**Hand-over after the visit: cordless robotic pool vacuum**

The customer supplies pool shops and holiday parks. Their owners are tired of hoses and trailing cables. He wants a battery robot that is dropped in, cleans on its own and is lifted out by hand. He will take 20,000 a year.

- Pools up to 300 m², 0.5 to 5 m deep. Programmes for the whole pool, floor, walls and waterline.
- His data sheet will state 22.2 V, a mean of 58 W, IP68, and 4 hours in the lightest programme.
- It charges from his stock charger: two-pin, 25.2 V, 2.5 A.
- Travel at least 10 m/min. Move at least 400 L/min of water with clean filters.
- Hold 3 L of debris, 1 kg wet, and keep back silt down to 100 µm. Owners empty it without tools.
- No larger than 450 mm wide, 510 mm long and 280 mm high, for his shelf carton. No more than 10 kg dry.
- People haul it out full of water: allow 175 N at the grip. It should drain within 30 s.
- Chlorinated or salt water at 5 to 35 °C, and strong sun on the poolside.
- A small child's finger (5.6 mm probe) must not reach anything that turns through the openings on top.
- It must stop when its button is pressed and when it leaves the water.

Price: he needs a works cost of about €160. He compares us with simple floor cleaners, so every extra motor or adjustment has to earn its place.

Our side: we mould plastics and run a small machine shop, an assembly line and a test tank. Within a day's drive we can buy castings, sheet metal, turned and headed parts, extrusions, rubber, foam, springs, circuit boards, motors and battery packs.

---

**What the pool asks for**

1. **Energy.** 58 W for 4 h is 232 Wh. The 25.2 V charger fixes six lithium cells in series, so the pack is 6S4P of 18650 cells: 22.2 V × 10.4 Ah = 231 Wh.
2. **Depth.** 5 m of water is 49 kPa. Over the 285 cm² inside the box lid's seal that is 1.4 kN.
3. **Walls.** The robot should barely sink, or it can't climb. I aim for about 0.3 kg, or 3 N, under water.

**Where the bulky things go**

4. **The filter stands behind the dry box.** Stacked on the box's plan of about 186 × 131 mm, 3 L needs 123 mm of height. The box's top is already 145 mm above the floor, so that makes 268 mm before the pumps' ducts, against 280. Side by side, the machine is 253 mm high and 456 long.
5. **Two pumps, 166 mm apart.** One outlet of equal area would be 92 mm across (65 × √2). With the 84 mm panel it needs 176 mm of deck, where 150 lies between the panel's front and the lid. Two 65 mm outlets leave the middle free for the panel.
6. **One dry box for motors, battery and main board.** Separately potted motors would need four wet leads and plugs. One box has one 3 mm cord seal, squeezed 22% in a 2.35 mm groove, and one leak test. Each shaft leaves through two fluoroelastomer lip seals. The 16 motor screws through its walls have O-rings.

**Moving water through the filters only**

7. **Inlet.** It is 170 × 25 mm, with the bottom plate 12 mm off the floor. The gap round it, 2 × 195 × 12 = 4,680 mm², is no tighter than the inlet's 4,250.
8. **Pumps.** Each 35 W motor gives 0.06 N m/A. At 2,800 rpm and 0.1 N m it draws about 1.7 A and needs about 20 V. I estimate 454 L/min from both against 4.3 kPa.
9. **Filters.** A 180 µm basket nests in a 90 µm fine filter. The basket holds about 3.3 L: 193 × 104 × 174 mm, less the inlet's chimney. A silicone flap on the chimney keeps debris in.
10. **Suction room.** The pumps draw from the hull, so the hull must be tight. A lip round the tub's rim and a ledge under the lid leave an estimated 470 mm² of seams.

**Gripping, climbing and scrubbing with two drive motors**

11. **Tracks, not four wheels.** A track drives both axles of a side from one motor. Wheels would need two more gearmotors or a chain.
12. **Brushes share the drive.** A separate brush motor means another seal and driver, which the cost aim rules out. A 72-tooth ring in the front wheel meshes with the 13-tooth pinion and an 18-tooth brush gear, so the front brush turns four times as fast as the wheel. The rear brush halves turn with the rear wheels.
13. **Torque.** Motor 0.04 N m/A × 27 × 0.75, then 72/13 × 0.85, gives 3.8 N m per amp at the wheel. I rate it at 3.7 N m, with 7.5 at the 2 A limit. I allow 1.2 N m for the front brush, 0.4 for the rear and 0.5 for climbing: 2.1 in all.
14. **Pinion support.** Its hub runs in a bush beside the teeth, so the gearhead carries no overhang.
15. **No tensioner.** This also serves cost. The track is moulded 12 mm short in 1,019. TPU of 4 × 43 mm at 25 MPa pulls 4,300 N × 12/1,019 = 51 N a run. The peak pull, 7.5 N m / 0.069 m, is about 110 N and lengthens a run by about 8.5 mm. I estimate that the teeth need 12.6 mm of slack to jump.
16. **Holding the wall.** Each jet gives 3.8 L/s × 1.15 m/s = 4.4 N, so about 9 N presses the robot on. Three foam floats take up most of the weight that is left under water.

**Hands, sun and chlorine**

17. **Grip and drains.** The carrying bar is part of the deck, at the front. Two barred drains with silicone flaps sit at the rear, which hangs lowest.
18. **Finger guard.** Slats at 11 mm pitch, with a bar under each slot, leave 4 mm, and 4.4 at the rim. With the lid open and the filters out, a finger could reach the impellers from below, through a gap of about 13 mm. So each flow guide has a cage of 32 bars, hung round the dome over the pump motor, that leaves 4.7 mm at most. Its slots add up to about 3,400 mm², against 2,300 in the gap.
19. **Materials.** ASA for the sunlit shells, PC for the lid and panel; ABS for tub and housings; glass-filled PBT for the box; acetal gears and wheels, which water lubricates; 316 stainless axles.
20. **Stopping.** The button cuts motor power through a latch that works without the processor. Two water contacts tell the processor when the robot is out.

**Making it at 20,000 a year**

- Shells, box, wheels, gears and filter frames: injection moulded. The volume pays for the tools, and slides replace extra pieces.
- Tracks: moulded endless in TPU.
- Brush rings, button and port flap: compression moulded. Five short rings a half make the slits between fins without thin steel.
- Axles: headed from wire, tapped and ground. The rear ones have milled flats.
- Drain and inlet flaps, meshes, pads and gaskets: die-cut.
- Bought: motors, battery, seals, bushes, an ultrasonic ranger for the nose, plugs and screws.

**Putting it together**

1. Screw the bottom plate and drain flaps under the tub.
2. Fit gearmotors, seals, battery and board in the box; fit pumps to its cover. Plug in, close and leak-test with air.
3. Glue on the top float, screw the box into the tub and drop in the filters.
4. Build the upper body. Hold it 140 mm above its seat, plug in the panel's and the ranger's leads, each 240 mm long, and screw it to the tub. Their loops lie in the top float. No cable crosses a moving joint.
5. Fit brush supports, brushes, gear housings, pinions and wheels. Stretch on the tracks, then fit side covers and inserts.

Service: the filters lift out by hand. A track needs one insert and four screws off. The box opens while still in the tub. The panel is welded shut and changed whole.

**Check against the brief**

- Size: met, 400 × 456 × 253 mm against 450 × 510 × 280. The least depth, 0.5 m, covers it.
- Mass: 8.5 kg by estimate; to be weighed.
- 22.2 V and charger: met, with 6 × 3.7 = 22.2 V, 6 × 4.2 = 25.2 V and a two-pin socket for 5 A against 2.5.
- 58 W and 4 h: 231/58 = 4.0 h with a new pack, with no reserve for ageing or the charging diode's drop. It needs cells of more than 2.6 Ah before release; then to be tested.
- 300 m²: a 0.2 m strip at 11 m/min takes about 2.3 h without overlap. That suits the lightest programme. At full flow I expect 90 W and 2.6 h, which leaves little for overlap and nothing for walls, so one charge misses the whole-pool programme at this size. When the pack runs low, the controller should pause that programme, and go on with it after a recharge; neither this nor the programmes' software is in the model yet. Does the buyer accept this, or will he pay for a larger pack? The larger pack, with a dry box and floats to suit, would have to be worked out; the model doesn't have it. Running times to be tested.
- Travel: met by calculation with a charged pack, 26 rpm × 0.43 m = 11 m/min against 10. With the pack down to 18 V it is 10.4, which is to be timed.
- 400 L/min: to be tested. With the pack down to 18 V the pumps slow to about 2,500 rpm, and the margin is gone; a steeper impeller pitch than 36 mm has to be worked out.
- Debris: 3 L met with 3.3; 1 kg on the clips to be tested.
- 100 µm: to be tested. The 90 µm mesh is fine enough, but water through the seams bypasses it, by area about a tenth of the inlet's. They need gaskets, which the model doesn't have.
- Emptying without tools: met; latch, lid, bail and clips work by hand.
- Walls and waterline: to be tested. Bent brush fins take about 4 N of the jets' 9, so the tracks need a friction of about 0.6 to hold 3 N. At the waterline the nose loses its buoyancy and weighs more; floats and thrust must be worked out for that position.
- IP68 at 5 m, 175 N at the grip, and draining (20 to 25 s estimated): to be tested.
- Finger probe: met, 4.4 mm at most against 5.6 with the lid shut, and 4.7 through the pumps' cages with the lid open and the filters out. The cages' slots have more area than the gaps behind them, so little flow should be lost; but the margin is thin, so probe and flow are to be tried on a sample.
- Both stops: provided; to be tested.
- Water and sun: materials chosen for them; ageing to be tested. In water of 35 °C I expect pump motors at about 51 °C; the battery's heat in the closed box is still to be calculated.
- €160: not costed; parts and assembly must be priced before tools are ordered. The shared ring gear, plain bushes and fixed track centres serve it. So do axles carried at their inner ends, in plastic housings; I expect them to tilt 0.5 to 0.75° under 100 N. At the peak pull that adds up to about 3 mm of slack to a track's 8.5, close to the 12.6 at which its teeth jump; to be tested with tracks that have lost their tension. If teeth jump, the housings need stiffer axle bosses.

design.py (build123d, millimetres) builds the pieces and their assembly, and ends with product, the parts list, where each made piece names the folder of its shop programs. Its other words: bodies: what moves as one, the first standing still; joins: how the copies of a body hold; joints: a tree, each at 0 in the pose drawn; stops: copies that meet at the end of a range; couples: gears, screws, belts and cables; rolls: how it runs on the floor; springs: their two ends; cables: drawn only; order: each copy with the way it comes from, and how far; show: about six seconds of the product at work; along: threaded on before the wire is fixed; limbs: a latch, tab or flap that bends as part of its piece; yearly: how many are made in a year; spec: the ratings, loads, sizes and flows of such a product; drives: what moves each axis; tools: tool points with their payload. Part 1 of 4:

FILE: design.py
"""Cordless robotic pool vacuum: two tracks, four brush halves, two propeller pumps and a two-stage filter."""

import math
from functools import cache

from build123d import *


# The body's frame: origin in the middle of the front axle, x across, y along the line to the rear axle, z up.
# The rear wheels are the smaller ones, so this frame stands on the floor nose up by TILT.
WALL = 2.5
DRAFT = 1.0
DEEP_DRAFT = 0.6
SEAM = 0.15  # between the shells round the pumps' suction room; where they touch, the thinner one gives
WHEELBASE = 340
FRONT_R, REAR_R = 75, 44  # over the cleats
TILT = math.degrees(math.asin((FRONT_R - REAR_R) / WHEELBASE))

# Thread-forming screws: diameter, pilot, clearance hole, boss
SCREW, PILOT, CLEAR, BOSS = 3.5, 2.8, 3.9, 7.5
SMALL_SCREW, SMALL_PILOT, SMALL_CLEAR, SMALL_BOSS = 2.9, 2.3, 3.3, 6.4
HARD_PILOT, SMALL_HARD_PILOT = 3, 2.5  # in glass-filled plastics and PC, which a tighter hole would crack
WELL = 8.4  # bore that takes a screw's head and the driver
M3_CLEAR, RING_SEAT = 3.3, (5.4, 0.8)  # an O-ring 3 x 1 round an M3 screw is squeezed 20% in this seat, and fills 82% of it

# Outlines of the upper body: right halves, front to rear, as the corners of a spline's control polygon
TOP_Z, CROWN_Z, RIM_Z, LID_Z, DECK_Z, RIM_LAND = 176, 164.5, 149, 144.5, 137.5, 1.2
TOP_LINE = [(0, 13), (14, 13), (26, 13), (32, 14), (34, 20), (36, 38), (42, 100), (53, 200), (61, 290), (64, 311), (59, 317), (30, 317), (0, 317)]
RIM_LINE = [(0, -67), (45, -67), (88, -62), (118, -46), (131, -14), (133, 30), (133, 100), (133, 200), (133, 290), (132, 323), (113, 333), (60, 334), (0, 334)]
WAIST_LINE = [(0, -14), (35, -14), (72, -14), (103, -7), (121, 7), (127, 42), (128, 100), (128, 200), (129, 290), (128, 321), (111, 329), (60, 330), (0, 330)]
WAIST_Z, WAIST_RISE = 114, 0.035  # the joint of handle underside and nose shell rises toward the rear
LIP_LINE = [(0, -71, 44), (45, -70, 44), (86, -60, 45), (114, -45, 54), (126, -14, 71), (130, 35, 76), (131, 100, 84), (131, 200, 97), (132, 290, 112), (132, 324, 117), (113, 333, 119), (60, 334, 119), (0, 334, 119)]
SKIRT_EDGE = [(-80, 39.5), (-66, 40), (-55, 42.5), (-45, 49.5), (-30, 59.5), (-4, 67), (34, 71), (83, 77), (189, 91), (284, 107), (345, 116)]
# Neck, shoulder, bulge and brim of the nose: (share of the way out, share of the way down) from waist to lip, in front, at the corner and along the flank
NOSE_RINGS = [((0.02, 0.26), (0.2, 0.26), 0.26), ((0.13, 0.31), (0.5, 0.34), 0.33), ((0.5, 0.62), (0.8, 0.62), 0.62), ((0.85, 0.94), (0.95, 0.92), 0.92)]
SCOOP = [(103, -44), (115, -6), (127, 8)]  # plan of the flat and the step at each corner of the nose
SCOOP_FLOOR = [(112, -36, 59), (126, 6, 74), (116, -6, 78)]
RECESS_Z, RECESS_Y, RECESS_HALF, RECESS_FLARE, RECESS_CORNER = 53, (-17, -14.6), 38, 25, 8
RECESS_BLEND, POST_ROUND, POST_FLARE = 4, 1.8, 3.5
SENSOR_Y, SENSOR_Z, SENSOR_D, SENSOR_THREAD, POST_R, POST_LEAN = -24, 81, 32, 16, 18.5, 0.7

# Handle opening: right half of its outline, and how it closes in on the way down (z, rear edge, half width)
GRIP_LINE = [(0, -39), (40, -39), (76, -38), (88, -32), (84, -18), (70, -3), (46, 9), (20, 10), (0, 10)]
GRIP_RINGS = [(178, 11, 88), (153, 9, 85), (132, -1.5, 79), (104, -28.5, 64)]
GRIP_BLEND = 1.8
GRIP_CUT = ((-42, 127), (-21, 106))  # its open lower end
FINGER_ROOM, FINGER_Y = [(48, 135), (70, 118.5)], -33  # the bar's underside is hollowed, so that the fingers have 30 mm to close round it
LID_Y, LID_GAP = 168, 0.8
SEAM_LEDGE, SEAM_LEDGE_X = (165, 172), (38.6, 125)  # under the lid's front edge; between the goosenecks the seam lets the air out

# Screws of the upper body
DECK_SCREWS, DECK_SEAT_Z = [(100, 19), (117, 140), (117, 240), (45, 313)], 132
HANDLE_SCREW, HANDLE_SEAT_Z = (98, -29), 140
TOWERS, TOWER_BOSS_H = [(60, 7, 60), (70, 302, 100)], 20  # where the tub's towers meet the nose shell's bosses; a driver passes between the brushes' fins
HATCH = (107, 28, 294)  # half width, front and rear of the opening over the tub

# Lid hinge and latch
HINGE, ARM_T, ARM_X, LID_OPEN = (140, 171), 4.2, (6, 38), 110
LID_RIBS, LID_RIB_Y, LID_RIB_H = (8, 36), 215, 9
KEEPER, KEEPER_X, KEEPER_Z, KEEPER_PITCH, CRADLE_W = (8, 44, 3.6), 42.4, 166.5, 35, 3.6
CATCH_HALF, CATCH_Y, CATCH_Z, CATCH_LAND, CATCH_RAKE, CATCH_GAP = 14, 336.5, 166, 4.4, 17, 0.4
LATCH_HALF, LATCH_Y, LATCH_Z, LATCH_PIVOT, LATCH_TURN = 29, (333, 361), 173.5, (340, 146), 19
LATCH_SHOULDER = (5, 8)
SHELF_Z, LUG_X, LATCH_PIN = 140, (20, 26), (3, 10)
SPRING_Y, SPRING_D, SPRING_WIRE, SPRING_FITTED, SPRING_FREE = 352.5, 7.5, 0.8, 14, 17.5

# Outlets
PUMP_X, PUMP_Y, OUTLET_D = 83, 86, 65
GRILLE_Z, GRILLE_LEAN, GRILLE_CROWN, GRILLE_H = 166, 16, 600, 7
EAR_X, EAR_R, EAR_SINK, EAR_T = 40, 4.8, 4.2, 2
SLATS, SLAT_PITCH, SLAT_T, SLAT_H = 5, 11, 1.8, 4.5
GUARD_T, TIE_PITCH = 1.2, 22  # bars under the slots leave 4 mm, which keeps a child's finger from the impeller
NOTCH_ANGLES = (-48, -132)
DUCT_Z = 144.5

# Control panel
PANEL_LINE = [(-29, 18), (29, 18), (37, 102), (-37, 102)]
PANEL_Z, PANEL_EARS, PANEL_EAR_R = 154, [(38, 30), (24, 109)], 5
BUTTON_Y, BUTTON_D, BUTTON_PIP, STUD = 40, 27, 5, (21, 30)
BUTTON_FREE, BUTTON_WEB, SWITCH_H = 9, 0.6, 5.1
DIRECTOR, SMALL_DIRECTOR = (0.7, 0.4), (0.4, 0.2)  # width and height of a ridge for the ultrasonic welder
ARC_R, ARC_W, ARCS = 22.5, 2.4, [(20, 60), (68, 112), (120, 160)]
PORT_Y, PORT_D, PORT_Z = 80, 20, 168.5
TETHER_W, TETHER_T, TETHER_Y = 8, 1.4, 102.5
FLAP_HALF, FLAP_Y, FLAP_Z = 14, (68, 99), 180
PANEL_BOARD, PANEL_BOARD_Z, PANEL_BOARD_SCREW, PANEL_GLAND_Y = (25.5, 23, 67), 165, (21, 62), 48
BOARD_T, GASKET_T, GASKET_SEATED = 1.6, 1, 0.8

# Tub
TUB_WALL, TUB_X, BELLY_Z, STEP_Z, REST_Z = 3, 105, -34, 39, -26
TUB_FRONT = [(BELLY_Z, -38, -33), (80, -69, -40)]  # z, y in the middle, y at the sides
TUB_WIDE = [(STEP_Z, 124.5, 312), (125, 126.5, 328)]  # z, half width, rear
TUB_SHOULDER_Y, TUB_CORNER, TUNNEL_R = 9, 22, (46.5, 48)
TUB_EDGE = [(-80, 43), (-57, 43), (-45, 51), (-39, 54.5), (-30, 63), (-4, 71), (34, 76), (85, 84), (190, 98), (285, 113), (335, 119)]  # its rim, inside the skirt
SIDE_SCREW, SIDE_SEAT_X = (131, 55), 125
TUB_RIBS, GUIDE_RIB_X, GUIDE_RIB_H = (70, 112, 146), 60, 8
FILTER_RIBS, CORNER_RIB = [(0, 181, 120), (0, 246, 120)], (84, 283, 16)  # x, y, length: the water runs past their ends to the drains

# Underside
INLET, SPIGOT_T, SPIGOT_H = (85, 195, 220), 1.2, 4  # half length, front, rear; its spigot in the fine filter
PLATE, PLATE_CLEARANCE, PLATE_SCREWS = (96, 66, 256), 12, [(78, 84), (78, 165), (78, 234)]
PLATE_VENT, PLATE_VENT_X = (20, 4), 40
DRAIN_X, DRAIN_Y, DRAIN_SLOT, DRAIN_SLOTS, DRAIN_PITCH = 45, 271, (7, 16), 5, 10.5
DRAIN_FLAP, PEG_Y, PEG_PITCH, PEG_D = (62, 245, 285), 250.5, 40, 3
FRONT_FOOT, REAR_FOOT, FOOT_T = (42, 56), (278, 264), 3.2

# Running gear, by distance from the middle
HOUSING_X, FLANGE_X, TRACK_X, TRACK_W, COVER_X, OUTSIDE_X = 139, 140, 143, 43, 187, 200
DRUM_R, TAIL_R, TAIL_LIFT, BAR_TOP, BAR_BOTTOM = 65, 41, 5, 36, (-57, -32)
GUSSETS = [(321, 48), (332, 53)]  # y and top of the ribs on a housing's tail
CLEATS, CLEAT_H, BAND_T, TRACK_TEETH, TOOTH_H = 58, 4, 4, 85, 4
COVER_INSET, INSERT_INSET, INSERT_T = 4.5, 30, 2.2
INSERT_GROOVE = (4, 328)
FRONT_BRUSH_R, REAR_BRUSH_R = 44.8, 46.5  # the fins reach 2.5 under the tracks: the floor bends them, and they have that much to wear
FIN_T = (1.5, 0.9)  # at root and tip: the bent fins lift 2 N a brush, of the 12 N that weight and jets press with
HUB_R, CORE_R, FINS, RINGS, RING_W, BRUSH_X = 24, 21, 20, 5, 20, 2.2
BRUSH_ANGLE = 239  # of its axis round the front axle, from the rear upward

# Inside of the running gear
FRONT_TEETH, REAR_TEETH, RIM_X, WHEEL_WINDOWS = 36, 20, 184, 4
POCKET, POCKET_X, FLANGE_H = (6, 9), 182, 3  # a wheel's pockets for the track's teeth: width at floor and mouth, and where they end
# The track is its own spring: TPU of 90 Shore A, 4 x 43 x 25 MPa = 4300 N. It is drawn as moulded, STRETCH short at each end:
# 12 mm in 1019 (1.2%, moulded within 0.5%) gives 50 N a run. The peak pull of 108 N lengthens a run by 8.5 mm, and to climb out of
# the pockets the teeth need 12.6 mm of slack, so that even a track with no tension left stalls its motor before it jumps.
STRETCH = 3
MODULE, SHIFT, BACKLASH, RING_TEETH, PINION_TEETH, BRUSH_TEETH, PINION_ANGLE = 1.5, 0.4, 0.24, 72, 13, 18, 15
GEAR_X, RING_R = (124, 139), 60
AXLE_D, AXLE_FLAT, AXLE_END, COLLAR_D, COLLAR_T, AXLE_BOSS_X, REAR_BOSS_X, STUB_X, AXLE_SEAT = 9.8, 4, 181.5, 13, 2, 136, 156, 88, 9
BUSH_ID, BUSH_OD, BUSH_L, BUSH_FLANGE, BUSH_LIP = 10, 14, 10, 18, 1.5
PINION_BUSH, JOURNAL_PLAY = (14, 18, 22), 0.15  # bore, outside, flange
CAP_D, AXLE_CUP, CENTRE_PIN = 30, 19, (6, 40)
HOUSING_SCREWS, SPIGOT_X = [(-12, 36), (70, 21), (70, -20), (274, 21), (274, -18)], 113
COVER_POSTS, POST_X = [(101, 18), (101, -18), (254, 0)], 160
INSERT_HOOKS, HOOK_W, HOOK_T, HOOK_L, BARB = (40, 160, 285), 8, 1.4, 8, 0.5
# Ribs carry the track's pull from each axle's boss to the housing's wall: their angles, and their ridge as (radius, distance from the middle)
FRONT_RIBS, FRONT_RIDGE = (40, 80, 145, 190, 280, 315), [(26, AXLE_BOSS_X - 1), (50, GEAR_X[0] - 1)]
REAR_RIBS, REAR_RIDGE = (0, 90, 128, 232, 270), [(9, REAR_BOSS_X - 7), (22, HOUSING_X - 2)]
AXLE_RIB_T, AXLE_RIB_SPAN = 2.2, (7.5, 100)

# Floats, which leave it about 300 g heavy in water, and that weight between its axles
FLOAT_Y, FLOAT_Z, FLOAT_T = (109, 230), (-16, 31), 76
TOP_FLOAT = [(70, -8), (100, -1), (100, 44), (68, 44), (39, 68), (39, 96)]
TOP_FLOAT_Z, TOP_FLOAT_STEP, LEAD_WAY, LEAD_WAY_Z = 147, (30, 110), [(9, 10), (9, 34), (21, 44), (23, 100)], 92
SENSOR_WAY, TOWER_WAY, DRIVER_WAY = (11, 16.5), 16, 10  # half width and rear of the top float's notch, and its bores

# Dry box
BOX_WALL, BOX_X, BOX_Y, FLANGE_Z, BOX_Z = 3.5, 93, (18.5, 149.5), 69.5, 74
BOX_FLANGE = [(97, 6), (120, 38), (120, 146), (104, 162)]
SEAL_LINE, SEAL_CORNER, CORD, GROOVE = [(92, 17), (108, 45), (108, 140), (96.5, 151.5)], 10, 3, (4, 2.35)
BOX_SCREWS, COVER_RIB_H = [(32, 10.5), (88, 10.5), (115, 61.5), (115, 112), (92, 157.8), (32, 157.8)], 8
MOTOR_PCD, MOTOR_PILOT, SEAL_D, SEAL_W, SEAL_BOSS = 28, 2.2, 16, 5, 20
DRIVE_D, DRIVE_L, DRIVE_SHAFT, DRIVE_FLAT, DRIVE_END, DRIVE_BOSS_X, GEARHEAD = 36, 70, 8, 3, 120.5, 108, 27
PUMP_D, PUMP_L, PUMP_SHAFT, PUMP_FLAT, PUMP_END, TURRET_Z, PUMP_BOSS_Z = 42, 38, 5, 2, 138, 113, 126
BLADES, BLADE_SWEEP, BLADE_PITCH, BLADE_T, BLADE_Z, TIP_GAP, GUIDE_Z = 3, 96, 36, 2.2, 131.5, 1.25, 125
BLADE_EDGE = 0.6  # the blades are lens-shaped, and thin to this land at the leading and the trailing edge
GUIDE_FLANGE, DUCT_GASKET_W = (39, 3), 2.5
CAGE_BARS, CAGE_BAR_W, CAGE_FOOT, CAGE_RING, CAGE_NOTCH = 32, 2, 100, (54, 57.6, 2.4), 3  # round a pump's turret; the bars leave 4.7 mm, which keeps a child's finger from the impeller when the filters are out
PACK, PACK_Y, PACK_Z, CELL_D, PAD_T, PAD_SEATED = (148, 70, 56), 104, -18, 18.5, 2, 1.4
TRAY_LEGS, TRAY_FOOT_Z = [(82.3, 80), (82.3, 128)], -14
MAIN_BOARD, MAIN_BOARD_Z, MAIN_BOARD_HOLES = (148, 76), 48, (69, 33)
BULKHEADS, PLUG_THREADS, BULKHEAD_NOSE = [(-16, 126), (16, 126)], (12, 8), (5, 12)  # for the panel's and the sensor's lead
ELBOW_Z, ELBOW_L, SENSOR_PLUG_L = 27, 26, 36
DRIVE_PLUG, PUMP_PLUG, BATTERY_PLUG, PANEL_PLUG, SENSOR_PLUG = (47, 71.5), (69, 92), (-16, 72.5), (-24, 136.5), (20, 71.5)
PANEL_SOCKET = (0, 61.5)
DRIVE_AMPS, PUMP_AMPS = 2, 2.5  # the drivers' current limits
DESICCANT, DESICCANT_Y = (60, 26, 9), 49

# Filters
FILTER, FILTER_Z, FILTER_WALL, FILTER_GAP, FILTER_CORNER = (102, 174.6, 289.4), 154, 2, 0.7, 9
WINDOW_Z, WINDOW_GRID, WINDOW_BAR, MESH_T = (-14, 134), (4, 2, 3), 6, 0.3
BASKET_FOOT, COLLAR_WALL = -22, 1.5  # the silt between the two meshes settles on the fine filter's floor, under the basket
CHIMNEY_Z, VALVE_T, VALVE_PEGS, VALVE_STRIP = 0, 2, (-60, 0, 60), (160, 7, 2)
BASKET_GRIP, GRIP_GAP = (100, 16), 0.8  # the shut lid holds the filters down by this grip
BAIL_Z, BAIL_REACH, BAIL_H, BAIL_WEB, BAIL_HUB, BAIL_PIN = 163, 42, 8, (5, 10), (7.5, 4), (3, 10)  # raised, it leaves the fingers 100 x 32
VENT_D, VENT_X = 2.5, 30
CLIP_W, CLIP_T, CLIP_L, CLIP_BARB = 24, 1.8, 12, 0.8
RIM_LIP_T, RIM_LIP_H, RIM_LIP_GAP, RIM_LIP_LEAD = 1.6, 8, 0.2, 0.6
RIM_LIPS = [(-65, 46), (0, 7), (65, 46)]  # middle and width; the lid's goosenecks pass between them


def tan(degrees):
    return math.tan(math.radians(degrees))


def polar(radius, degrees):
    return radius * math.cos(math.radians(degrees)), radius * math.sin(math.radians(degrees))


PINION_AT = polar(MODULE * (RING_TEETH - PINION_TEETH) / 2, PINION_ANGLE)
BRUSH_AT = polar(MODULE * (RING_TEETH - BRUSH_TEETH) / 2, BRUSH_ANGLE)


def both(points):
    """These points and their twins on the left."""
    return [(side * p[0], *p[1:]) for p in points for side in (1, -1)]


def polygon(points, z=0.0, radius=0.0):
    """A closed outline at height z, with rounded corners."""
    wire = Wire.make_polygon([(x, y, z) for x, y in points])
    return wire.fillet_2d(radius, wire.vertices()) if radius else wire


def inset(points, by):
    """A counter-clockwise polygon with every side moved inward."""
    moved = []
    for a, b, c in zip(points[-1:] + points[:-1], points, points[1:] + points[:1]):
        u, v = Vector(b[0] - a[0], b[1] - a[1]).normalized(), Vector(c[0] - b[0], c[1] - b[1]).normalized()
        way = Vector(-u.Y - v.Y, u.X + v.X) * (by / (1 + u.dot(v)))
        moved.append((b[0] + way.X, b[1] + way.Y, *b[2:]))
    return moved


def rectangle(x0, x1, y0, y1):
    return [(x0, y0), (x1, y0), (x1, y1), (x0, y1)]


def centred(x, y, width, length):
    return rectangle(x - width / 2, x + width / 2, y - length / 2, y + length / 2)


def prism(points, z0, z1, draft=0.0, radius=0.0):
    """A polygon at z0 drawn to z1, narrowing by the draft on the way."""
    less = abs(z1 - z0) * tan(draft)
    if not draft:
        return Solid.extrude(Face(polygon(points, z0, radius)), (0, 0, z1 - z0))
    return Solid.make_loft([polygon(points, z0, radius), polygon(inset(points, less), z1, radius and max(radius - less, 0.3))], ruled=True)


def pin(d, z0, z1, draft=0.0, at=(0, 0)):
    """A round of diameter d at z0 drawn to z1, narrowing by the draft on the way."""
    plane = Plane((*at, z0), x_dir=(0.6, 0.8, 0), z_dir=(0, 0, z1 - z0))
    if not draft:
        return Solid.make_cylinder(d / 2, abs(z1 - z0), plane)
    return Solid.make_cone(d / 2, d / 2 - abs(z1 - z0) * tan(draft), abs(z1 - z0), plane)


def pilot(d, mouth, end, at):
    """The cored hole for a thread-forming screw."""
    return pin(d, mouth, end, DEEP_DRAFT, at)


def turned(profile):
    """A solid of revolution about z from (radius, z) corners."""
    return Solid.revolve(Face(Wire.make_polygon([(r, 0, z) for r, z in profile])), 360, Axis.Z)


def across(points, x0=-220, x1=220):
    """A side view (y, z) drawn across the body from x0 to x1."""
    return Solid.extrude(Face(Wire.make_polygon([(x0, y, z) for y, z in points])), (x1 - x0, 0, 0))


def sideways(shape, side=1):
    """What was drawn in a side view (x: rearward, y: upward, z: outward), set on the right or the left."""
    placed = Plane.YZ.location * shape
    return placed if side > 0 else placed.mirror(Plane.YZ)


def whole(half):
    """The control polygon of a symmetric outline from its right half."""
    return half + [(-p[0], *p[1:]) for p in half[-2:0:-1]]


def level(half, z, by=0.0):
    """A right half moved inward, at height z (a number, or a rule of y)."""
    return [(p[0], p[1], z(p[1]) if callable(z) else z) for p in inset(whole(half), by)[: len(half)]]


def ring(half):
    """A smooth symmetric outline: the cubic spline of that control polygon, as a right and a left edge."""
    p = [Vector(q) for q in whole(half)]
    spots = [(p[k - 1] + p[k] * 4 + p[(k + 1) % len(p)]) / 6 for k in range(len(p))]
    ways = [(p[(k + 1) % len(p)] - p[k - 1]) / 2 for k in range(len(p))]
    n = len(half) - 1
    return Wire([Edge.make_spline([spots[k % len(p)] for k in range(a, a + n + 1)], [ways[a], ways[(a + n) % len(p)]], parameters=list(range(n + 1)), scale=False) for a in (0, n)])


def skin(*bands):
    """A solid through bands of wires, each band smooth, with a crease from band to band. The first and last wire are flat."""
    faces = [face for band in bands for face in Shell.make_loft(band, ruled=len(band) == 2).faces()]
    solid = Solid(Shell([Face(bands[0][0]), *faces, Face(bands[-1][-1])]))
    return solid.fix()


def loop(short):
    """Centre and radius of the front and the rear arc of the track's outline, so much shorter at each end between the same runs."""
    less = short * math.sin(math.radians(TILT))
    return (short, FRONT_R - less), (WHEELBASE - short, REAR_R + less)


def teardrop(less, z, short=0.0):
    """The outline round both wheels, so much inside the cleats' tips."""
    (front, a), (rear, b) = ((y, r - less) for y, r in loop(short))
    (ya, za), (yb, zb) = polar(a, 90 - TILT), polar(b, 90 - TILT)
    p, q, r, s = (front + ya, za, z), (front + ya, -za, z), (rear + yb, -zb, z), (rear + yb, zb, z)
    return Wire([Edge.make_three_point_arc(p, (front - a, 0, z), q), Edge.make_line(q, r), Edge.make_three_point_arc(r, (rear + b, 0, z), s), Edge.make_line(s, p)])


def waist_z(y):
    return WAIST_Z + WAIST_RISE * y


def above_waist(lift=0.0):
    return across([(-120, waist_z(-120) + lift), (420, waist_z(420) + lift), (420, 260), (-120, 260)])


@cache
def top_body(wall=0.0):
    """Deck and lid as one; with a wall, the room under them."""
    crown = [((a[0] + b[0]) / 2, (a[1] + b[1]) / 2) for a, b in zip(TOP_LINE, RIM_LINE)]
    top, mid = ring(level(TOP_LINE, TOP_Z - wall, 0.35 * wall)), ring(level(crown, CROWN_Z - 0.92 * wall, 0.45 * wall))
    rim, foot = ring(level(RIM_LINE, RIM_Z - 0.7 * wall, 0.6 + wall)), ring(level(RIM_LINE, DECK_Z - 2 * wall, 0.9 * wall))
    if wall:
        return skin([top, mid, rim], [rim, foot])
    upper, lower = ring(level(RIM_LINE, RIM_Z + 0.9, 2.6)), ring(level(RIM_LINE, RIM_Z - 1.5, 0.5))
    return skin([top, mid, upper], [upper, lower], [lower, foot])


@cache
def grip_body(wall=0.0):
    """The hand's room in the handle; with a wall, the funnel round it."""
    front, rear, wide = GRIP_LINE[0][1], GRIP_LINE[-1][1], max(x for x, y in GRIP_LINE)
    rings = []
    for z, back, half in GRIP_RINGS:
        lean = (GRIP_RINGS[0][0] - z) * tan(1.5)
        line = [(x * half / wide, front + lean + (y - front) * (back - front - lean) / (rear - front)) for x, y in GRIP_LINE]
        steep = 1 + 0.35 * (z < 140)
        rings.append(ring([(x, y + wall * (steep - 1) * (y > front + 4), z) for x, y, z in level(line, z, -wall)]))
    return skin(rings[:2], rings[1:])


@cache
def underside_body(wall=0.0):
    """The chamfer under the deck's rim, and the handle's underside; with a wall, the room in it."""
    top = level(RIM_LINE, DECK_Z - RIM_LAND, 0.3)
    foot = level(WAIST_LINE, waist_z)
    if wall:
        wide = [wall * math.hypot(1, math.dist(a[:2], b[:2]) / (a[2] - b[2])) * 0.96 for a, b in zip(top, foot)]
        top, foot = ([level(line, z, w + more)[k] for k, w in enumerate(wide)] for line, z, more in ((RIM_LINE, DECK_Z - RIM_LAND, 0.3), (WAIST_LINE, waist_z, 0)))
    land = ring(top)
    return skin([ring(level(top, DECK_Z, -0.03)), land], [land, ring(foot)])


@cache
def nose_body(wall=0.0):
    """Nose and flanks before the skirt is trimmed; with a wall, the room in them."""
    top = level(WAIST_LINE, waist_z, 1)
    lines = [top]
    for front, corner, flank in NOSE_RINGS:
        shares = [front] * 3 + [tuple((3 * f + c) / 4 for f, c in zip(front, corner)), corner] + [(flank, flank)] * (len(top) - 5)
        lines.append([(a[0] + (b[0] - a[0]) * out, a[1] + (b[1] - a[1]) * out, a[2] + (b[2] - a[2]) * down) for a, b, (out, down) in zip(top, LIP_LINE, shares)])
    lines += [LIP_LINE, level(LIP_LINE, 25, -1.6)]
    drops = [1, 1, 0.9, 0.6, 0.7, 0.6, 0.4]
    lines = [[(x, y, z - wall * drop) for x, y, z in inset(whole(line), wall)[: len(line)]] for line, drop in zip(lines, drops)]
    if wall:
        lines[0] = level(WAIST_LINE, lambda y: waist_z(y) - wall, 1 + 0.94 * wall)
    waist, neck, shoulder, bulge, brim, lip, hem = map(ring, lines)
    return skin([waist, neck], [neck, shoulder], [shoulder, bulge, brim], [brim, lip], [lip, hem])


def nose_cuts(wall=0.0):
    """The sensor's recess and the scoops at the corners; with a wall, what lies behind them."""
    high = 47
    half, flare = RECESS_HALF + 1.1 * wall, high * tan(RECESS_FLARE)
    front_view = Wire.make_polygon([(x, -100, z) for x, z in ((0.45 * wall - half, RECESS_Z - wall), (half - 0.45 * wall, RECESS_Z - wall), (half + flare, RECESS_Z + high), (-half - flare, RECESS_Z + high))])
    trough = Solid.extrude(Face(front_view.fillet_2d(RECESS_CORNER + wall, front_view.vertices().sort_by(Axis.Z)[:2])), (0, 100, 0))
    recess = trough & across([(-100, RECESS_Z - 3), (RECESS_Y[0] + wall, RECESS_Z - 3), (RECESS_Y[1] + wall, RECESS_Z + high + 1), (-100, RECESS_Z + high + 1)])
    back = recess.faces().sort_by(Axis.Y)[-1]
    recess = recess.solid().fillet(RECESS_BLEND + wall, back.edges().sort_by(Axis.Z)[:-1])
    plan = inset([SCOOP[0], (150, SCOOP[0][1]), (150, SCOOP[-1][1]), *SCOOP[:0:-1]], -wall)
    a, b, c = map(Vector, SCOOP_FLOOR)
    up = (b - a).cross(c - a).normalized()
    scoop = prism(plan, 45, 125, -1).split(Plane(a - up * wall, z_dir=up))
    return [recess, scoop, scoop.mirror(Plane.YZ)]


def post_body(wall=0.0):
    """The sensor's post, rounded in front and flaring into the recess's back; with a wall, the room behind it."""
    foot = RECESS_Z - 1 - 2 * wall

    def arch(more, y, lean=0.0):
        r = POST_R - wall + more
        wide, low = r + (SENSOR_Z - foot) * tan(1.5), y - lean * (SENSOR_Z - foot)
        p, q, s, t = (r, y, SENSOR_Z), (-r, y, SENSOR_Z), (-wide, low, foot), (wide, low, foot)
        return Wire([Edge.make_three_point_arc(p, (0, y + lean * r, SENSOR_Z + r), q), Edge.make_line(q, s), Edge.make_line(s, t), Edge.make_line(t, p)])

    y, back, lean = SENSOR_Y + wall, sum(RECESS_Y) / 2 + wall, tan(2)
    front = [arch(0, y)] if wall else [arch(-POST_ROUND * (1 - math.sin(a)), y + POST_ROUND * (1 - math.cos(a))) for a in (0, math.pi / 4, math.pi / 2)]
    flare = [arch(POST_FLARE * more, back + POST_FLARE * deep, lean) for more, deep in ((0, -0.9), (0.3, -0.2), (1.3, 0.6))]
    post = skin(*[front][: len(front) - 1], [front[-1], flare[0]], flare)
    return post.rotate(Axis((0, SENSOR_Y, SENSOR_Z), (1, 0, 0)), -POST_LEAN)


def below(edge):
    return across([*edge, (edge[-1][0], -120), (edge[0][0], -120)])


@cache
def under_skirt(spare_recess=False):
    """What lies under the skirt's edge."""
    curve = Edge.make_spline([(-220, y, z) for y, z in SKIRT_EDGE])
    corners = [curve @ 1, (-220, SKIRT_EDGE[-1][0], -120), (-220, SKIRT_EDGE[0][0], -120), curve @ 0]
    skirt = Solid.extrude(Face(Wire([curve, *(Edge.make_line(a, b) for a, b in zip(corners, corners[1:]))])), (440, 0, 0))
    return skirt.cut(prism(rectangle(-RECESS_HALF - 18, RECESS_HALF + 18, -58, 0), RECESS_Z - 9, 100)) if spare_recess else skirt


@cache
def tub_body(wall=0.0):
    """The tub before its rim is trimmed; with a wall, the room in it."""
    sections = []
    for z, middle, side in TUB_FRONT:
        x, z = TUB_X + 1, z + wall
        a, b, c, d = (-x, side + wall, z), (x, side + wall, z), (x, 307 - wall, z), (-x, 307 - wall, z)
        sections.append(Wire([Edge.make_three_point_arc(a, (0, middle + wall, z), b), Edge.make_line(b, c), Edge.make_line(c, d), Edge.make_line(d, a)]))
    section = [(way * (TUB_X - wall + (z - DRUM_R) * tan(DEEP_DRAFT)), -100, z) for way, z in ((-1, -50), (1, -50), (1, 100), (-1, 100))]
    narrow = Solid.make_loft(sections, ruled=True) & Solid.extrude(Face(Wire.make_polygon(section)), (0, 450, 0))
    wide = Solid.make_loft([polygon(rectangle(wall - x, x - wall, TUB_SHOULDER_Y + wall - (z - STEP_Z) * tan(DRAFT), rear - wall), z + wall, TUB_CORNER - wall) for z, x, rear in TUB_WIDE], ruled=True)
    wide = wide.cut(sideways(pin(2 * (DRUM_R + 1 + wall), -150, 150)))
    front = sideways(pin(2 * (TUNNEL_R[0] + wall), -150, 150, at=BRUSH_AT))
    r = TUNNEL_R[1] + wall
    (y, z), foot = polar(r, 180 - DRAFT), WHEELBASE - r - 60 * tan(DRAFT)
    p, q, s, t = (-150, WHEELBASE + r, 0), (-150, WHEELBASE + y, z), (-150, foot, -60), (-150, WHEELBASE + r, -60)
    rear = Solid.extrude(Face(Wire([Edge.make_three_point_arc(p, (-150, WHEELBASE, r), q), Edge.make_line(q, s), Edge.make_line(s, t), Edge.make_line(t, p)])), (300, 0, 0))
    return narrow.fuse(wide).cut(front, rear)


def rim_lip():
    """The lip that follows the skirt's inside all round the tub's rim, so that the pumps draw through the filters. What seams are left
    add up to about 470 mm2 (rim 200, lid 100, panel 75, shaft slots 60, handle 35), against the inlet's 4250."""
    room = nose_form(WALL + SEAM) & below(TUB_EDGE)
    rim = below(TUB_EDGE).faces().filter_by(lambda face: face.normal_at().Z > 0.5)
    tops = room.faces().filter_by(GeomType.PLANE).filter_by(lambda face: any(abs(Plane(r).to_local_coords(face.center()).Z) < 1e-4 and r.normal_at().get_angle(face.normal_at()) < 0.1 for r in rim))
    return [Solid.extrude(face, (0, 0, -WALL)) for face in tops]


@cache
def housing_body(wall=0.0):
    """Drum, bar and tail of a gear housing in the side view; with a wall, the room in them."""
    z0, z1 = HOUSING_X + wall, TUB_X + 1.2 * wall
    drum = pin(2 * (DRUM_R - wall), z0, z1, 2.5)
    tail = pin(2 * (TAIL_R - wall), z0, z1, 2.5, (WHEELBASE, TAIL_LIFT))
    bar = prism(inset([(0, BAR_BOTTOM[0]), (WHEELBASE, BAR_BOTTOM[1]), (WHEELBASE, BAR_TOP), (0, BAR_TOP)], wall), z0, z1, 2.5)
    return drum.fuse(tail, bar)


@cache
def cover_body(wall=0.0):
    """A side cover in the side view; with a wall, the room in it."""
    edge, band = teardrop(COVER_INSET + wall, COVER_X - wall), teardrop(COVER_INSET + 0.4 + wall, COVER_X + 5 - 0.7 * wall)
    shoulder, face = teardrop(16.5 + 0.3 * wall, OUTSIDE_X - 3.1 - 0.95 * wall), teardrop(INSERT_INSET - 1.5, OUTSIDE_X - wall)
    return skin([edge, band], [band, shoulder, face])


def on_track(share, less):
    """The place so far round the track, from the front: x runs along it, y points outward."""
    (front_y, front_r), (rear_y, rear_r) = loop(STRETCH)
    a, b = (r - CLEAT_H - BAND_T / 2 for r in (front_r, rear_r))
    front, run, rear = a * math.radians(90 + TILT), (rear_y - front_y) * math.cos(math.radians(TILT)), b * math.radians(90 - TILT)
    s, side = (2 * min(share, 1 - share) * (front + run + rear), 1 if share <= 0.5 else -1)
    if s <= front:
        angle, centre, radius = 180 - math.degrees(s / a), (0, 0), front_r
    elif s <= front + run:
        angle, centre, radius = 90 - TILT, polar(s - front, -TILT), front_r
    else:
        angle, centre, radius = 90 - TILT - math.degrees((s - front - run) / b), (rear_y - front_y, 0), rear_r
    y, z = polar(radius - less, angle)
    return Location((front_y + centre[0] + y, side * (centre[1] + z), 0), side * angle - 90)


def flatted(d, flat, z0, z1, draft=0.0):
    """A round with one flat, that far from the axis toward +x, narrowing by the draft on the way."""
    return pin(d, z0, z1, draft).cut(prism(rectangle(flat, d, -d, d), z0 - math.copysign(1, z1 - z0), z1 + math.copysign(1, z1 - z0), -draft))


def twin_flatted(d, flat, z0, z1):
    return flatted(d, flat, z0, z1) & Rot(0, 0, 180) * prism(rectangle(-d, flat, -d, d), z0, z1)


def toothed(teeth, z, less=0.0, ring_gaps=False):
    """Involute teeth of 20 degrees with one on +x, their flanks moved in by less; or the gaps of a ring gear."""
    pitch = MODULE * teeth / 2
    base, involute = pitch * math.cos(math.radians(20)), lambda a: math.tan(a) - a
    root, tip = (pitch + MODULE * (SHIFT + k) - less for k in ((-1, 1.25) if ring_gaps else (-1.25, 1)))
    thick = MODULE * (math.pi / 2 + 2 * SHIFT * tan(20)) + BACKLASH * (0.5 if ring_gaps else -0.5) - 2 * less
    half = lambda r: math.degrees(thick / (2 * pitch) + involute(math.radians(20)) - involute(math.acos(min(base / r, 1))))
    start = max(base, root)
    flank = [start, start + 0.45 * (tip - start), tip]
    edges = []
    for k in range(teeth):
        spot = lambda r, way, k=k: (*polar(r, 360 * k / teeth + way * half(r)), z)
        edges += [Edge.make_line(spot(root, -1), spot(start, -1))] if root < base else []
        edges += [Edge.make_three_point_arc(*(spot(r, -1) for r in flank)), Edge.make_line(spot(tip, -1), spot(tip, 1)), Edge.make_three_point_arc(*(spot(r, 1) for r in flank[::-1]))]
        edges += [Edge.make_line(spot(start, 1), spot(root, 1))] if root < base else []
        edges.append(Edge.make_line(spot(root, 1), spot(root, -1, k + 1)))
    return Wire(edges)


def gear(teeth, z0, z1, ring_gaps=False):
    """Teeth from z0 to z1 with draft: a pinion narrows toward z1, a ring's gaps open toward it."""
    draft = abs(z1 - z0) * tan(DEEP_DRAFT)
    return Solid.make_loft([toothed(teeth, z0, 0, ring_gaps), toothed(teeth, z1, -draft if ring_gaps else draft, ring_gaps)], ruled=True)


FRONT_RIM, REAR_RIM = FRONT_R - CLEAT_H - BAND_T, REAR_R - CLEAT_H - BAND_T
POCKET_DEPTH = TOOTH_H + 0.7


def pockets(radius, teeth, phase=0.0):
    """A wheel's pockets for the track's teeth, cored through its flange. The flange guides the track inboard, their ends outboard."""
    (floor, mouth), r0, r1 = POCKET, radius - POCKET_DEPTH, radius + 0.8
    pocket = prism([(r0, -floor / 2), (r1, -mouth / 2), (r1, mouth / 2), (r0, floor / 2)], FLANGE_X, POCKET_X, DEEP_DRAFT)
    return [Rot(0, 0, 360 * (k + phase) / teeth) * pocket for k in range(teeth)]


def tread(radius):
    """A wheel's tread, which has that radius in its middle, and its flange."""
    rise = (RIM_X - FLANGE_X) / 2 * tan(DEEP_DRAFT)
    return pin(2 * (radius + rise), FLANGE_X, RIM_X, DEEP_DRAFT).fuse(pin(2 * (radius + FLANGE_H), FLANGE_X, FLANGE_X + WALL))


def well(at, z0, seat, wall=0.0):
    """A sunk seat for a screw: its bore from z0 to under the seat, or with a wall the cup round it."""
    end = seat + (wall - WALL) * math.copysign(1, seat - z0)
    return pin(WELL + 1.7 * wall - 0.4, end, z0, -DEEP_DRAFT, at)


def facet(depth):
    """What lies under the deck's slope at an outlet, so much lower; about the pump's axis."""
    x, z = polar(GRILLE_CROWN, 270 - GRILLE_LEAN)
    arc = [(x + dx, -60, GRILLE_Z - depth + z + dz) for dx, dz in (polar(GRILLE_CROWN, 90 - GRILLE_LEAN + a) for a in (6, 0, -6))]
    foot = [(arc[2][0], -60, 100), (arc[0][0], -60, 100)]
    return Solid.extrude(Face(Wire([Edge.make_three_point_arc(*arc), Edge.make_line(arc[2], foot[0]), Edge.make_line(*foot), Edge.make_line(foot[1], arc[0])])), (0, 120, 0))


def ear_seat(way):
    """The height of the screw's seat in a grille's inner (-1) or outer (1) ear."""
    return round(GRILLE_Z - way * EAR_X * tan(GRILLE_LEAN) - EAR_X**2 / (2 * GRILLE_CROWN) - EAR_SINK, 1)


def ear(way, radius, z0, z1, draft=0.0):
    return prism(centred(way * (EAR_X - 3), 0, 6.2 + 2 * radius, 2 * radius + 0.2), z0, z1, draft, radius)


def grille_seat(more=0.0):
    """The recess in the deck that takes a grille; with more, the wall round it."""
    gap = 0.25 + more
    seat = pin(OUTLET_D + 2 * WALL + 2 * gap, 140, 185, -0.3 * DRAFT).cut(facet(GRILLE_H + more))
    return seat.fuse(*(ear(way, EAR_R + gap, ear_seat(way) - EAR_T - more, 185, -DRAFT) for way in (1, -1)))


PUMP_PLACES = [Location((PUMP_X, PUMP_Y, 0)), Location((-PUMP_X, PUMP_Y, 0), 180)]


def hatch(z0, z1, more=0.0):
    """The opening through the flanges, over the pumps and the filters."""
    half, front, rear = HATCH
    return [prism(rectangle(-half - more, half + more, front - more, rear + more), z0, z1, 0, 12), *(pin(OUTLET_D + 11 + 2 * more, z0, z1, at=p) for p in both([(PUMP_X, PUMP_Y)]))]


def under_grip(lift=0.0):
    (y0, z0), (y1, z1) = GRIP_CUT
    fall = (z1 - z0) / (y1 - y0)
    return across([(y0 - 8, z0 - 8 * fall + lift), (y1 + 20, z1 + 20 * fall + lift), (y1 + 20, 60), (y0 - 8, 60)], -100, 100)


def finger_room(wall=0.0):
    """The hollow under the handle's bar; with a wall, what lies behind it."""
    (x0, z0), (x1, z1) = FINGER_ROOM
    half = [(x0 + wall / 3, z0 + wall), (x1 + 0.6 * wall, z1 + 0.8 * wall), (x1 + 0.6 * wall, 90)]
    return Solid.extrude(Face(Wire.make_polygon([(x, -90, z) for x, z in round_box(half)])), (0, 90 + FINGER_Y, 0))


def lid_zone(y, z=LID_Z):
    return across(rectangle(y, 400, z, 220))


def catch_body(wall=0.0):
    """The nose on the lid's rear wall that the latch hooks over; its top is raked, so that a pull can't lever the latch off."""
    nose = prism(rectangle(wall - CATCH_HALF, CATCH_HALF - wall, 314 - wall, CATCH_Y - wall), LID_Z - wall, CATCH_Z + 1, DRAFT, 3.5 - wall)
    foot = CATCH_Y - CATCH_LAND
    return nose & below([(300, catch_z(foot) - wall), (foot, catch_z(foot) - wall), (CATCH_Y + 1, catch_z(CATCH_Y + 1) - wall)])


def catch_z(y):
    return CATCH_Z + (y - CATCH_Y) * tan(CATCH_RAKE)


def latch_body(wall=0.0):
    front, rear = LATCH_Y
    (wide, high), x, z = LATCH_SHOULDER, LATCH_HALF - wall, LATCH_Z - wall
    front_view = Wire.make_polygon([(a, front - 10, b) for a, b in round_box([(x - wide + 0.5 * wall, z), (x + wide, z - 2 * high + 0.8 * wall), (x + wide, 100)])])
    shoulders = Solid.extrude(Face(front_view.fillet_2d(5.5 - wall, front_view.vertices().sort_by(Axis.Z)[-2:])), (0, 50, 0))
    return prism(rectangle(-x, x, front - 9, rear - wall), SHELF_Z - wall, z + 1, DEEP_DRAFT, 4 - wall) & shoulders


def shaft_slot(more=0.0):
    """The way down through the tub's side for a drive shaft, in the side view."""
    y, z = PINION_AT
    r, x0, x1 = SEAL_BOSS / 2 + 0.6 + more, TUB_X - 5, DRIVE_END + 0.7 + more
    wide = r + 80 * tan(DRAFT)
    p, q, s, t = (y - r, z, x0), (y + r, z, x0), (y + wide, z + 80, x0), (y - wide, z + 80, x0)
    return Solid.extrude(Face(Wire([Edge.make_three_point_arc(p, (y, z - r, x0), q), Edge.make_line(q, s), Edge.make_line(s, t), Edge.make_line(t, p)])), (0, 0, x1 - x0))


def plate_z(y):
    """The bottom plate's underside, level with the floor."""
    return (PLATE_CLEARANCE - FRONT_R) / math.cos(math.radians(TILT)) + y * tan(TILT)


def plate_body(wall=0.0):
    half, front, rear = PLATE
    tray = prism(rectangle(wall - half, half - wall, front + wall, rear - wall), BELLY_Z + wall, -70, 3, 12 - wall)
    return tray.cut(below([(front - 9, plate_z(front - 9) + wall), (rear + 9, plate_z(rear + 9) + wall)]))


def inlet(z0, z1, more=0.0, draft=0.0):
    half, front, rear = INLET
    return prism(rectangle(-half - more, half + more, front - more, rear + more), z0, z1, draft, 4 + more)


def box_body(wall=0.0):
    """The dry box under its flange, clear of the front brush's tunnel; with a wall, the room in it."""
    sections = []
    for z, lean in ((REST_Z + wall, 1), (BOX_Z - 1 + wall, 0)):
        x, ends = BOX_X - wall + (z - PINION_AT[1]) * tan(DEEP_DRAFT), wall + 1.8 * lean
        sections.append(polygon(rectangle(-x, x, BOX_Y[0] + ends, BOX_Y[1] - ends), z, 5 - wall))
    return Solid.make_loft(sections, ruled=True).cut(sideways(pin(2 * (TUNNEL_R[0] + TUB_WALL + 1 + wall), -120, 120, at=BRUSH_AT)))


def round_box(half):
    """A counter-clockwise polygon from its right corners."""
    return half + [(-x, y) for x, y in half[::-1]]


def face_screws():
    return [polar(MOTOR_PCD / 2, 45 + 90 * k) for k in range(4)]


def turret(at, wall=0.0):
    """The room for a pump motor in the box's cover; with a wall, the turret round it."""
    return pin(PUMP_D + 2 + 1.85 * wall, TURRET_Z + wall, BOX_Z - 1 + wall, -DRAFT, at)


def blade(k, under, over, r0, r1, edge=1.0):
    """Part of an impeller blade's screw surface, from so much under its middle to so much over; it thins to that share at both edges."""
    sections = []
    for step in range(7):
        angle = BLADE_SWEEP * step / 6
        z = BLADE_Z + BLADE_PITCH * angle / 360
        share = 1 - (1 - edge) * (step / 3 - 1) ** 2
        sections.append(Wire.make_polygon([(*polar(r, 360 * k / BLADES - angle), z + share * dz) for r, dz in ((r0, -under), (r1, -under), (r1, over), (r0, over))]))
    return Solid.make_loft(sections)


def filter_line(depth, z):
    """The outline of the nested filters at height z, so far inside the fine one's outside."""
    half, front, rear = FILTER
    return inset(rectangle(-half, half, front, rear), depth + (FILTER_Z - z) * tan(DEEP_DRAFT))


def filter_body(depth, z0, z1):
    return prism(filter_line(depth, z1), z1, z0, DEEP_DRAFT, FILTER_CORNER - depth)


FILTER_Y = (FILTER[1] + FILTER[2]) / 2
BASKET_DEPTH = FILTER_WALL + FILTER_GAP
LONG_MESH, SHORT_MESH = 2 * (FILTER[0] - FILTER_CORNER - 1), FILTER[2] - FILTER[1] - 2 * (FILTER_CORNER + 1)


def filter_windows():
    """Rows of windows in all four walls of a filter frame."""
    (long, short, rows), (z0, z1) = WINDOW_GRID, WINDOW_Z
    cuts = []
    for turn, span, count, reach in ((0, LONG_MESH, long, FILTER[2] - FILTER_Y), (90, SHORT_MESH, short, FILTER[0])):
        wide, high = (span - WINDOW_BAR) / count, (z1 - z0 + WINDOW_BAR) / rows
        for i in range(count):
            for j in range(rows):
                pane = prism(centred((i - (count - 1) / 2) * wide, z0 - WINDOW_BAR / 2 + (j + 0.5) * high, wide - WINDOW_BAR, high - WINDOW_BAR), reach - 8, reach + 1, 0, 4)
                cuts += [Pos(0, FILTER_Y) * Rot(0, 0, turn + way) * Rot(90, 0, 0) * pane for way in (0, 180)]
    return cuts

# ---- Shells


def make_tub():
    with BuildPart() as tub:
        add(tub_body())
        add(rim_lip())
        add(tub_body(TUB_WALL), mode=Mode.SUBTRACT)
        add(below(TUB_EDGE), mode=Mode.INTERSECT)
        floor = BELLY_Z + 1
        # Towers for the screws of the upper body, reached through the brush tunnels
        add([well((x, y), BELLY_Z, z, WALL) & tub_body(1) for x, y, z in both(TOWERS)])
        add([cut for x, y, z in both(TOWERS) for cut in (well((x, y), BELLY_Z, z), pin(CLEAR, z - 4, z + 1, at=(x, y)))], mode=Mode.SUBTRACT)
        # Ribs that carry the dry box and the filters, the inlet's collar and the bosses of the underside
        add([prism(centred(0, y, 2 * TUB_X - 4, 2), floor, REST_Z, DRAFT) for y in TUB_RIBS])
        add([prism(centred(x, y, length, 2), floor, REST_Z, DRAFT) for x, y, length in FILTER_RIBS + both([CORNER_RIB])])
        add([inlet(floor, REST_Z, 3, DRAFT), inlet(REST_Z, REST_Z + SPIGOT_H, SPIGOT_T, DRAFT)])
        # Eight ribs with a lead-in locate the filters' foot
        (half, rear), top = filter_line(-0.3, REST_Z + GUIDE_RIB_H)[2], REST_Z + GUIDE_RIB_H
        for turn, reach, apart in ((0, rear - FILTER_Y, GUIDE_RIB_X), (90, half, GUIDE_RIB_X / 2)):
            rib = across([(reach - 0.15, floor), (reach + 5, floor), (reach + 4.5, top + 3), (reach + 2, top + 3), (reach, top)], -2, 2) & prism(centred(0, reach, 2, 20), floor, top + 4, DRAFT)
            add([Pos(0, FILTER_Y) * Rot(0, 0, turn + way) * Pos(x, 0) * rib & tub_body(1) for way in (0, 180) for x in (apart, -apart)])
        bosses = both(PLATE_SCREWS) + [(0, y) for y in FRONT_FOOT + REAR_FOOT]
        add([pin(BOSS, REST_Z - 0.5, floor, -DRAFT, p) for p in bosses])
        add([pilot(PILOT, BELLY_Z, REST_Z, p) for p in bosses], mode=Mode.SUBTRACT)
        add(inlet(BELLY_Z - 1, REST_Z + SPIGOT_H + 1, 0, DRAFT), mode=Mode.SUBTRACT)
        # Drains, barred so that the suction can't pull their flaps in, and holes for the flaps' pegs
        with BuildSketch(Plane.XY.offset(BELLY_Z)):
            with Locations(both([(DRAIN_X, DRAIN_Y)])):
                with GridLocations(DRAIN_PITCH, 0, DRAIN_SLOTS, 1):
                    RectangleRounded(*DRAIN_SLOT, 2)
        extrude(amount=TUB_WALL + 1, mode=Mode.SUBTRACT)
        add([pin(PEG_D + 0.4, BELLY_Z - 1, REST_Z, at=p) for p in DRAIN_PEGS], mode=Mode.SUBTRACT)
        # A fence round each drive shaft's slot, which the gear housing shuts
        under = pin(2 * DRUM_R + 4, TUB_X - 2, SIDE_SEAT_X).fuse(prism(rectangle(0, 100, 0, STEP_Z + 1), TUB_X - 2, SIDE_SEAT_X))
        add([sideways((shaft_slot(2) & under).cut(housing_body(-SEAM)), side).cut(tub_body(1.5)) for side in (1, -1)])
        for side in (1, -1):
            # Spigots for a gear housing, the seat of the dry box's screw and the slot for a drive shaft
            add([sideways(pin(BOSS, SPIGOT_X, TUB_X - 2, -DRAFT, p), side) for p in HOUSING_SCREWS])
            add(sideways(pin(12, SIDE_SEAT_X - 1.5, SIDE_SEAT_X + 2, 12, SIDE_SCREW), side))
            holes = [pilot(PILOT, SPIGOT_X, TUB_X - 5, p) for p in HOUSING_SCREWS] + [pin(CLEAR, SIDE_SEAT_X - 5, SIDE_SEAT_X + 1, at=SIDE_SCREW), pin(7.6, SIDE_SEAT_X, SIDE_SEAT_X + 3, -5, SIDE_SCREW)]
            add([sideways(cut, side) for cut in holes + [shaft_slot()]], mode=Mode.SUBTRACT)
    return tub.part


DRAIN_PEGS = both([(DRAIN_X + way * PEG_PITCH / 2, PEG_Y) for way in (1, -1)])


@cache
def nose_form(wall=0.0):
    return nose_body(wall).cut(*nose_cuts(wall)).fuse(post_body(wall))


def tower_cups(wall=0.0):
    return [well((x, y), 125, z + TOWER_BOSS_H, wall) for x, y, z in both(TOWERS[:1])]


def make_nose_shell():
    with BuildPart() as nose:
        add(nose_form())
        add(nose_form(WALL), mode=Mode.SUBTRACT)
        add(under_skirt(True), mode=Mode.SUBTRACT)
        add(hatch(100, 140), mode=Mode.SUBTRACT)
        # Cups for the deck's screws, standing on the flange
        add([well(p, 100, DECK_SEAT_Z, WALL) & above_waist(-1) for p in both(DECK_SCREWS)])
        add([cut for p in both(DECK_SCREWS) for cut in (well(p, waist_z(p[1]) - 4, DECK_SEAT_Z), pin(CLEAR, DECK_SEAT_Z - 4, DECK_SEAT_Z + 1, at=p))], mode=Mode.SUBTRACT)
        # Bosses that stand on the tub's towers; the front ones hang from cups
        add([pin(BOSS, z, z + TOWER_BOSS_H + 4, -DEEP_DRAFT, (x, y)) & nose_body(1) for x, y, z in both(TOWERS)])
        add([cup & nose_body(1) for cup in tower_cups(WALL)])
        add(tower_cups() + [pilot(PILOT, z, z + TOWER_BOSS_H - 1, (x, y)) for x, y, z in both(TOWERS)], mode=Mode.SUBTRACT)
        with BuildSketch(Plane.XZ.offset(-SENSOR_Y + 1)):
            with Locations((0, SENSOR_Z)):
                Circle(SENSOR_THREAD / 2 + 0.2)
        extrude(amount=-2 * WALL, mode=Mode.SUBTRACT)
    return nose.part


def make_handle_underside():
    with BuildPart() as underside:
        add(underside_body())
        add([(underside_body(WALL) & above_waist(WALL)).cut(finger_room(WALL)), finger_room()], mode=Mode.SUBTRACT)
        add(hatch(100, 140, 0.4), mode=Mode.SUBTRACT)
        add([pin(WELL + 5.2, 100, DECK_SEAT_Z, at=p) for p in both(DECK_SCREWS)], mode=Mode.SUBTRACT)
        add(grip_body(WALL + SEAM), mode=Mode.SUBTRACT)
        # Cups for the two screws under the handle
        add([well(p, 110, HANDLE_SEAT_Z, WALL).cut(pin(20, 100, DECK_Z - 1, at=p).cut(underside_body(1))) for p in both([HANDLE_SCREW])])
        add([cut for p in both([HANDLE_SCREW]) for cut in (well(p, 110, HANDLE_SEAT_Z), pin(CLEAR, HANDLE_SEAT_Z - 4, HANDLE_SEAT_Z + 1, at=p))], mode=Mode.SUBTRACT)
    return underside.part


KEEPER_SCREWS = both([(KEEPER_X, HINGE[0] + way * KEEPER_PITCH / 2) for way in (1, -1)])


def seam_ledge():
    front, rear = SEAM_LEDGE
    parts = [(top_body(wall) & across(rectangle(front, y, LID_Z, TOP_Z), *SEAM_LEDGE_X)).cut(top_body(WALL + 2)) for wall, y in ((WALL / 2, LID_Y), (WALL + SEAM, rear))]
    return parts + [part.mirror(Plane.YZ) for part in parts]


def make_deck():
    inside = top_body(WALL / 2)
    with BuildPart() as deck:
        add(top_body())
        # The handle's funnel, with a rounded mouth
        add(grip_body(), mode=Mode.SUBTRACT)
        fillet(deck.edges(Select.NEW).filter_by(lambda edge: min(v.Z for v in edge.vertices()) > RIM_Z), GRIP_BLEND)
        add(top_body(WALL).cut(grip_body(WALL)), mode=Mode.SUBTRACT)
        add((grip_body(WALL) & prism(centred(0, -10, 200, 80), 90, DECK_Z)).cut(under_grip(), grip_body()))
        add(finger_room(), mode=Mode.SUBTRACT)
        # Behind the seam only the rim goes on, with a ledge for the lid
        add(lid_zone(LID_Y), mode=Mode.SUBTRACT)
        add((inside & across(rectangle(SEAM_LEDGE[1] + 1, 400, LID_Z - WALL, LID_Z))).cut(hatch(100, 160)[0]))
        # A ledge under the lid's front edge shuts the seam
        add(seam_ledge())
        # Outlets: a seat for the grille, a duct down to the flow guide, two bosses and two pry notches
        add([place * grille_seat(2) & inside for place in PUMP_PLACES])
        add([place * (pin(OUTLET_D + 2 * WALL - 0.8, DUCT_Z, 180, -DEEP_DRAFT) & facet(GRILLE_H + 1)) for place in PUMP_PLACES])
        add([place * pin(SMALL_BOSS, ear_seat(way) - 10, ear_seat(way) - 3, -DRAFT, (way * EAR_X, 0)) for place in PUMP_PLACES for way in (1, -1)])
        add([place * grille_seat() for place in PUMP_PLACES], mode=Mode.SUBTRACT)
        add([place * pin(OUTLET_D + 0.5, DUCT_Z - 1, 180, DEEP_DRAFT) for place in PUMP_PLACES], mode=Mode.SUBTRACT)
        add([place * pilot(SMALL_PILOT, ear_seat(way) - EAR_T, ear_seat(way) - 11, (way * EAR_X, 0)) for place in PUMP_PLACES for way in (1, -1)], mode=Mode.SUBTRACT)
        notches = [Pos(PUMP_X, PUMP_Y) * (Rot(0, 0, a) * prism(centred(OUTLET_D / 2 + 3.5, 0, 6, 3.4), 140, 180, 0, 1.2)).cut(facet(1.3)) for a in NOTCH_ANGLES]
        add(notches + [n.mirror(Plane.YZ) for n in notches], mode=Mode.SUBTRACT)
        # Bosses for the shells, the panel and the hinge keepers
        large = [(p, DECK_SEAT_Z) for p in both(DECK_SCREWS)] + [(p, HANDLE_SEAT_Z) for p in both([HANDLE_SCREW])]
        small = [(p, PANEL_Z + WALL) for p in both(PANEL_EARS)] + [(p, KEEPER_Z) for p in KEEPER_SCREWS]
        add([pin(BOSS - 0.5, z, LID_Z - 1, -DEEP_DRAFT, p) if p[1] > LID_Y else pin(BOSS - 0.5, z, TOP_Z, -DEEP_DRAFT, p) & top_body(WALL / 2).fuse(pin(9, z - 1, DECK_Z, at=p)) for p, z in large])
        add([pin(SMALL_BOSS, z, TOP_Z - 1, -DEEP_DRAFT, p) & inside for p, z in small])
        add([pilot(PILOT, z, boss_top(p), p) for p, z in large], mode=Mode.SUBTRACT)
        add([pilot(SMALL_PILOT, z, boss_top(p) + 1, p) for p, z in small], mode=Mode.SUBTRACT)
        # The panel's opening, with a notch for the tether of the port's flap
        add([prism(inset(PANEL_LINE, -0.25), TOP_Z + 1, PANEL_Z, -DRAFT, 4.2), prism(centred(0, TETHER_Y, TETHER_W + 0.6, 2 * TETHER_T + 0.6), TOP_Z - 4, TOP_Z + 1)], mode=Mode.SUBTRACT)
        # The latch's shelf, with two lugs that also brace it, and a pip for its spring
        add(prism(rectangle(-LATCH_HALF - 1, LATCH_HALF + 1, RIM_LINE[-1][1] - 2, LATCH_Y[1]), DECK_Z, SHELF_Z))
        y, z = LATCH_PIVOT
        brace = [(y - 7.5, SHELF_Z - 1), (y + 12, SHELF_Z - 1), (y + 3.9, z + 0.9), (y - 3.9, z + 0.9), (y - 4.1, LID_Z - 0.7), (y - 7.5, LID_Z - 0.7)]
        lug = pin(8, *LUG_X, at=LATCH_PIVOT).fuse(Solid.extrude(Face(polygon(brace, LUG_X[0])), (0, 0, LUG_X[1] - LUG_X[0])))
        add([sideways(lug.cut(pin(LATCH_PIN[0] - 0.08, LUG_X[0] - 1, LUG_X[1] + 1, at=LATCH_PIVOT)), side) for side in (1, -1)])
        add(pin(4, SHELF_Z - 1, SHELF_Z + 3, 3, (0, SPRING_Y)))
    return deck.part


def boss_top(at):
    """How far up a boss under the deck is cored."""
    if at[1] > LID_Y:
        return LID_Z - 1.5
    return max(point.Z for point, normal in top_body(WALL).find_intersection_points(Axis((*at, 0), (0, 0, 1)))) - 0.3


ARM_R = (LID_Y + LID_GAP - HINGE[0], LID_Y + LID_GAP - HINGE[0] + ARM_T)
ARM_ANGLE = 0.7 - LID_OPEN  # its straight part lies under the deck when the lid is open: that is the stop


def hinge_arm():
    """A lid's gooseneck with its pin, in the side view."""
    (y, z), (r0, r1), (x0, x1) = HINGE, ARM_R, ARM_X
    with BuildPart() as arm:
        with BuildSketch(Plane((y, z, x0))):
            with BuildLine():
                inner = CenterArc((0, 0), r0, ARM_ANGLE, -ARM_ANGLE)
                outer = CenterArc((0, 0), r1, ARM_ANGLE, -ARM_ANGLE)
                Line(inner @ 0, outer @ 0)
                Polyline(inner @ 1, (r0, TOP_Z - 1 - z), (r1, TOP_Z - 1 - z), outer @ 1)
            make_face()
            with Locations(polar((r0 + r1) / 4, ARM_ANGLE)):
                SlotCenterToCenter((r0 + r1) / 2, ARM_T, rotation=ARM_ANGLE)
        extrude(amount=x1 - x0)
        add(pin(ARM_T - 0.1, x1 - 1, x1 + CRADLE_W + 0.6, at=HINGE))
    return arm.part
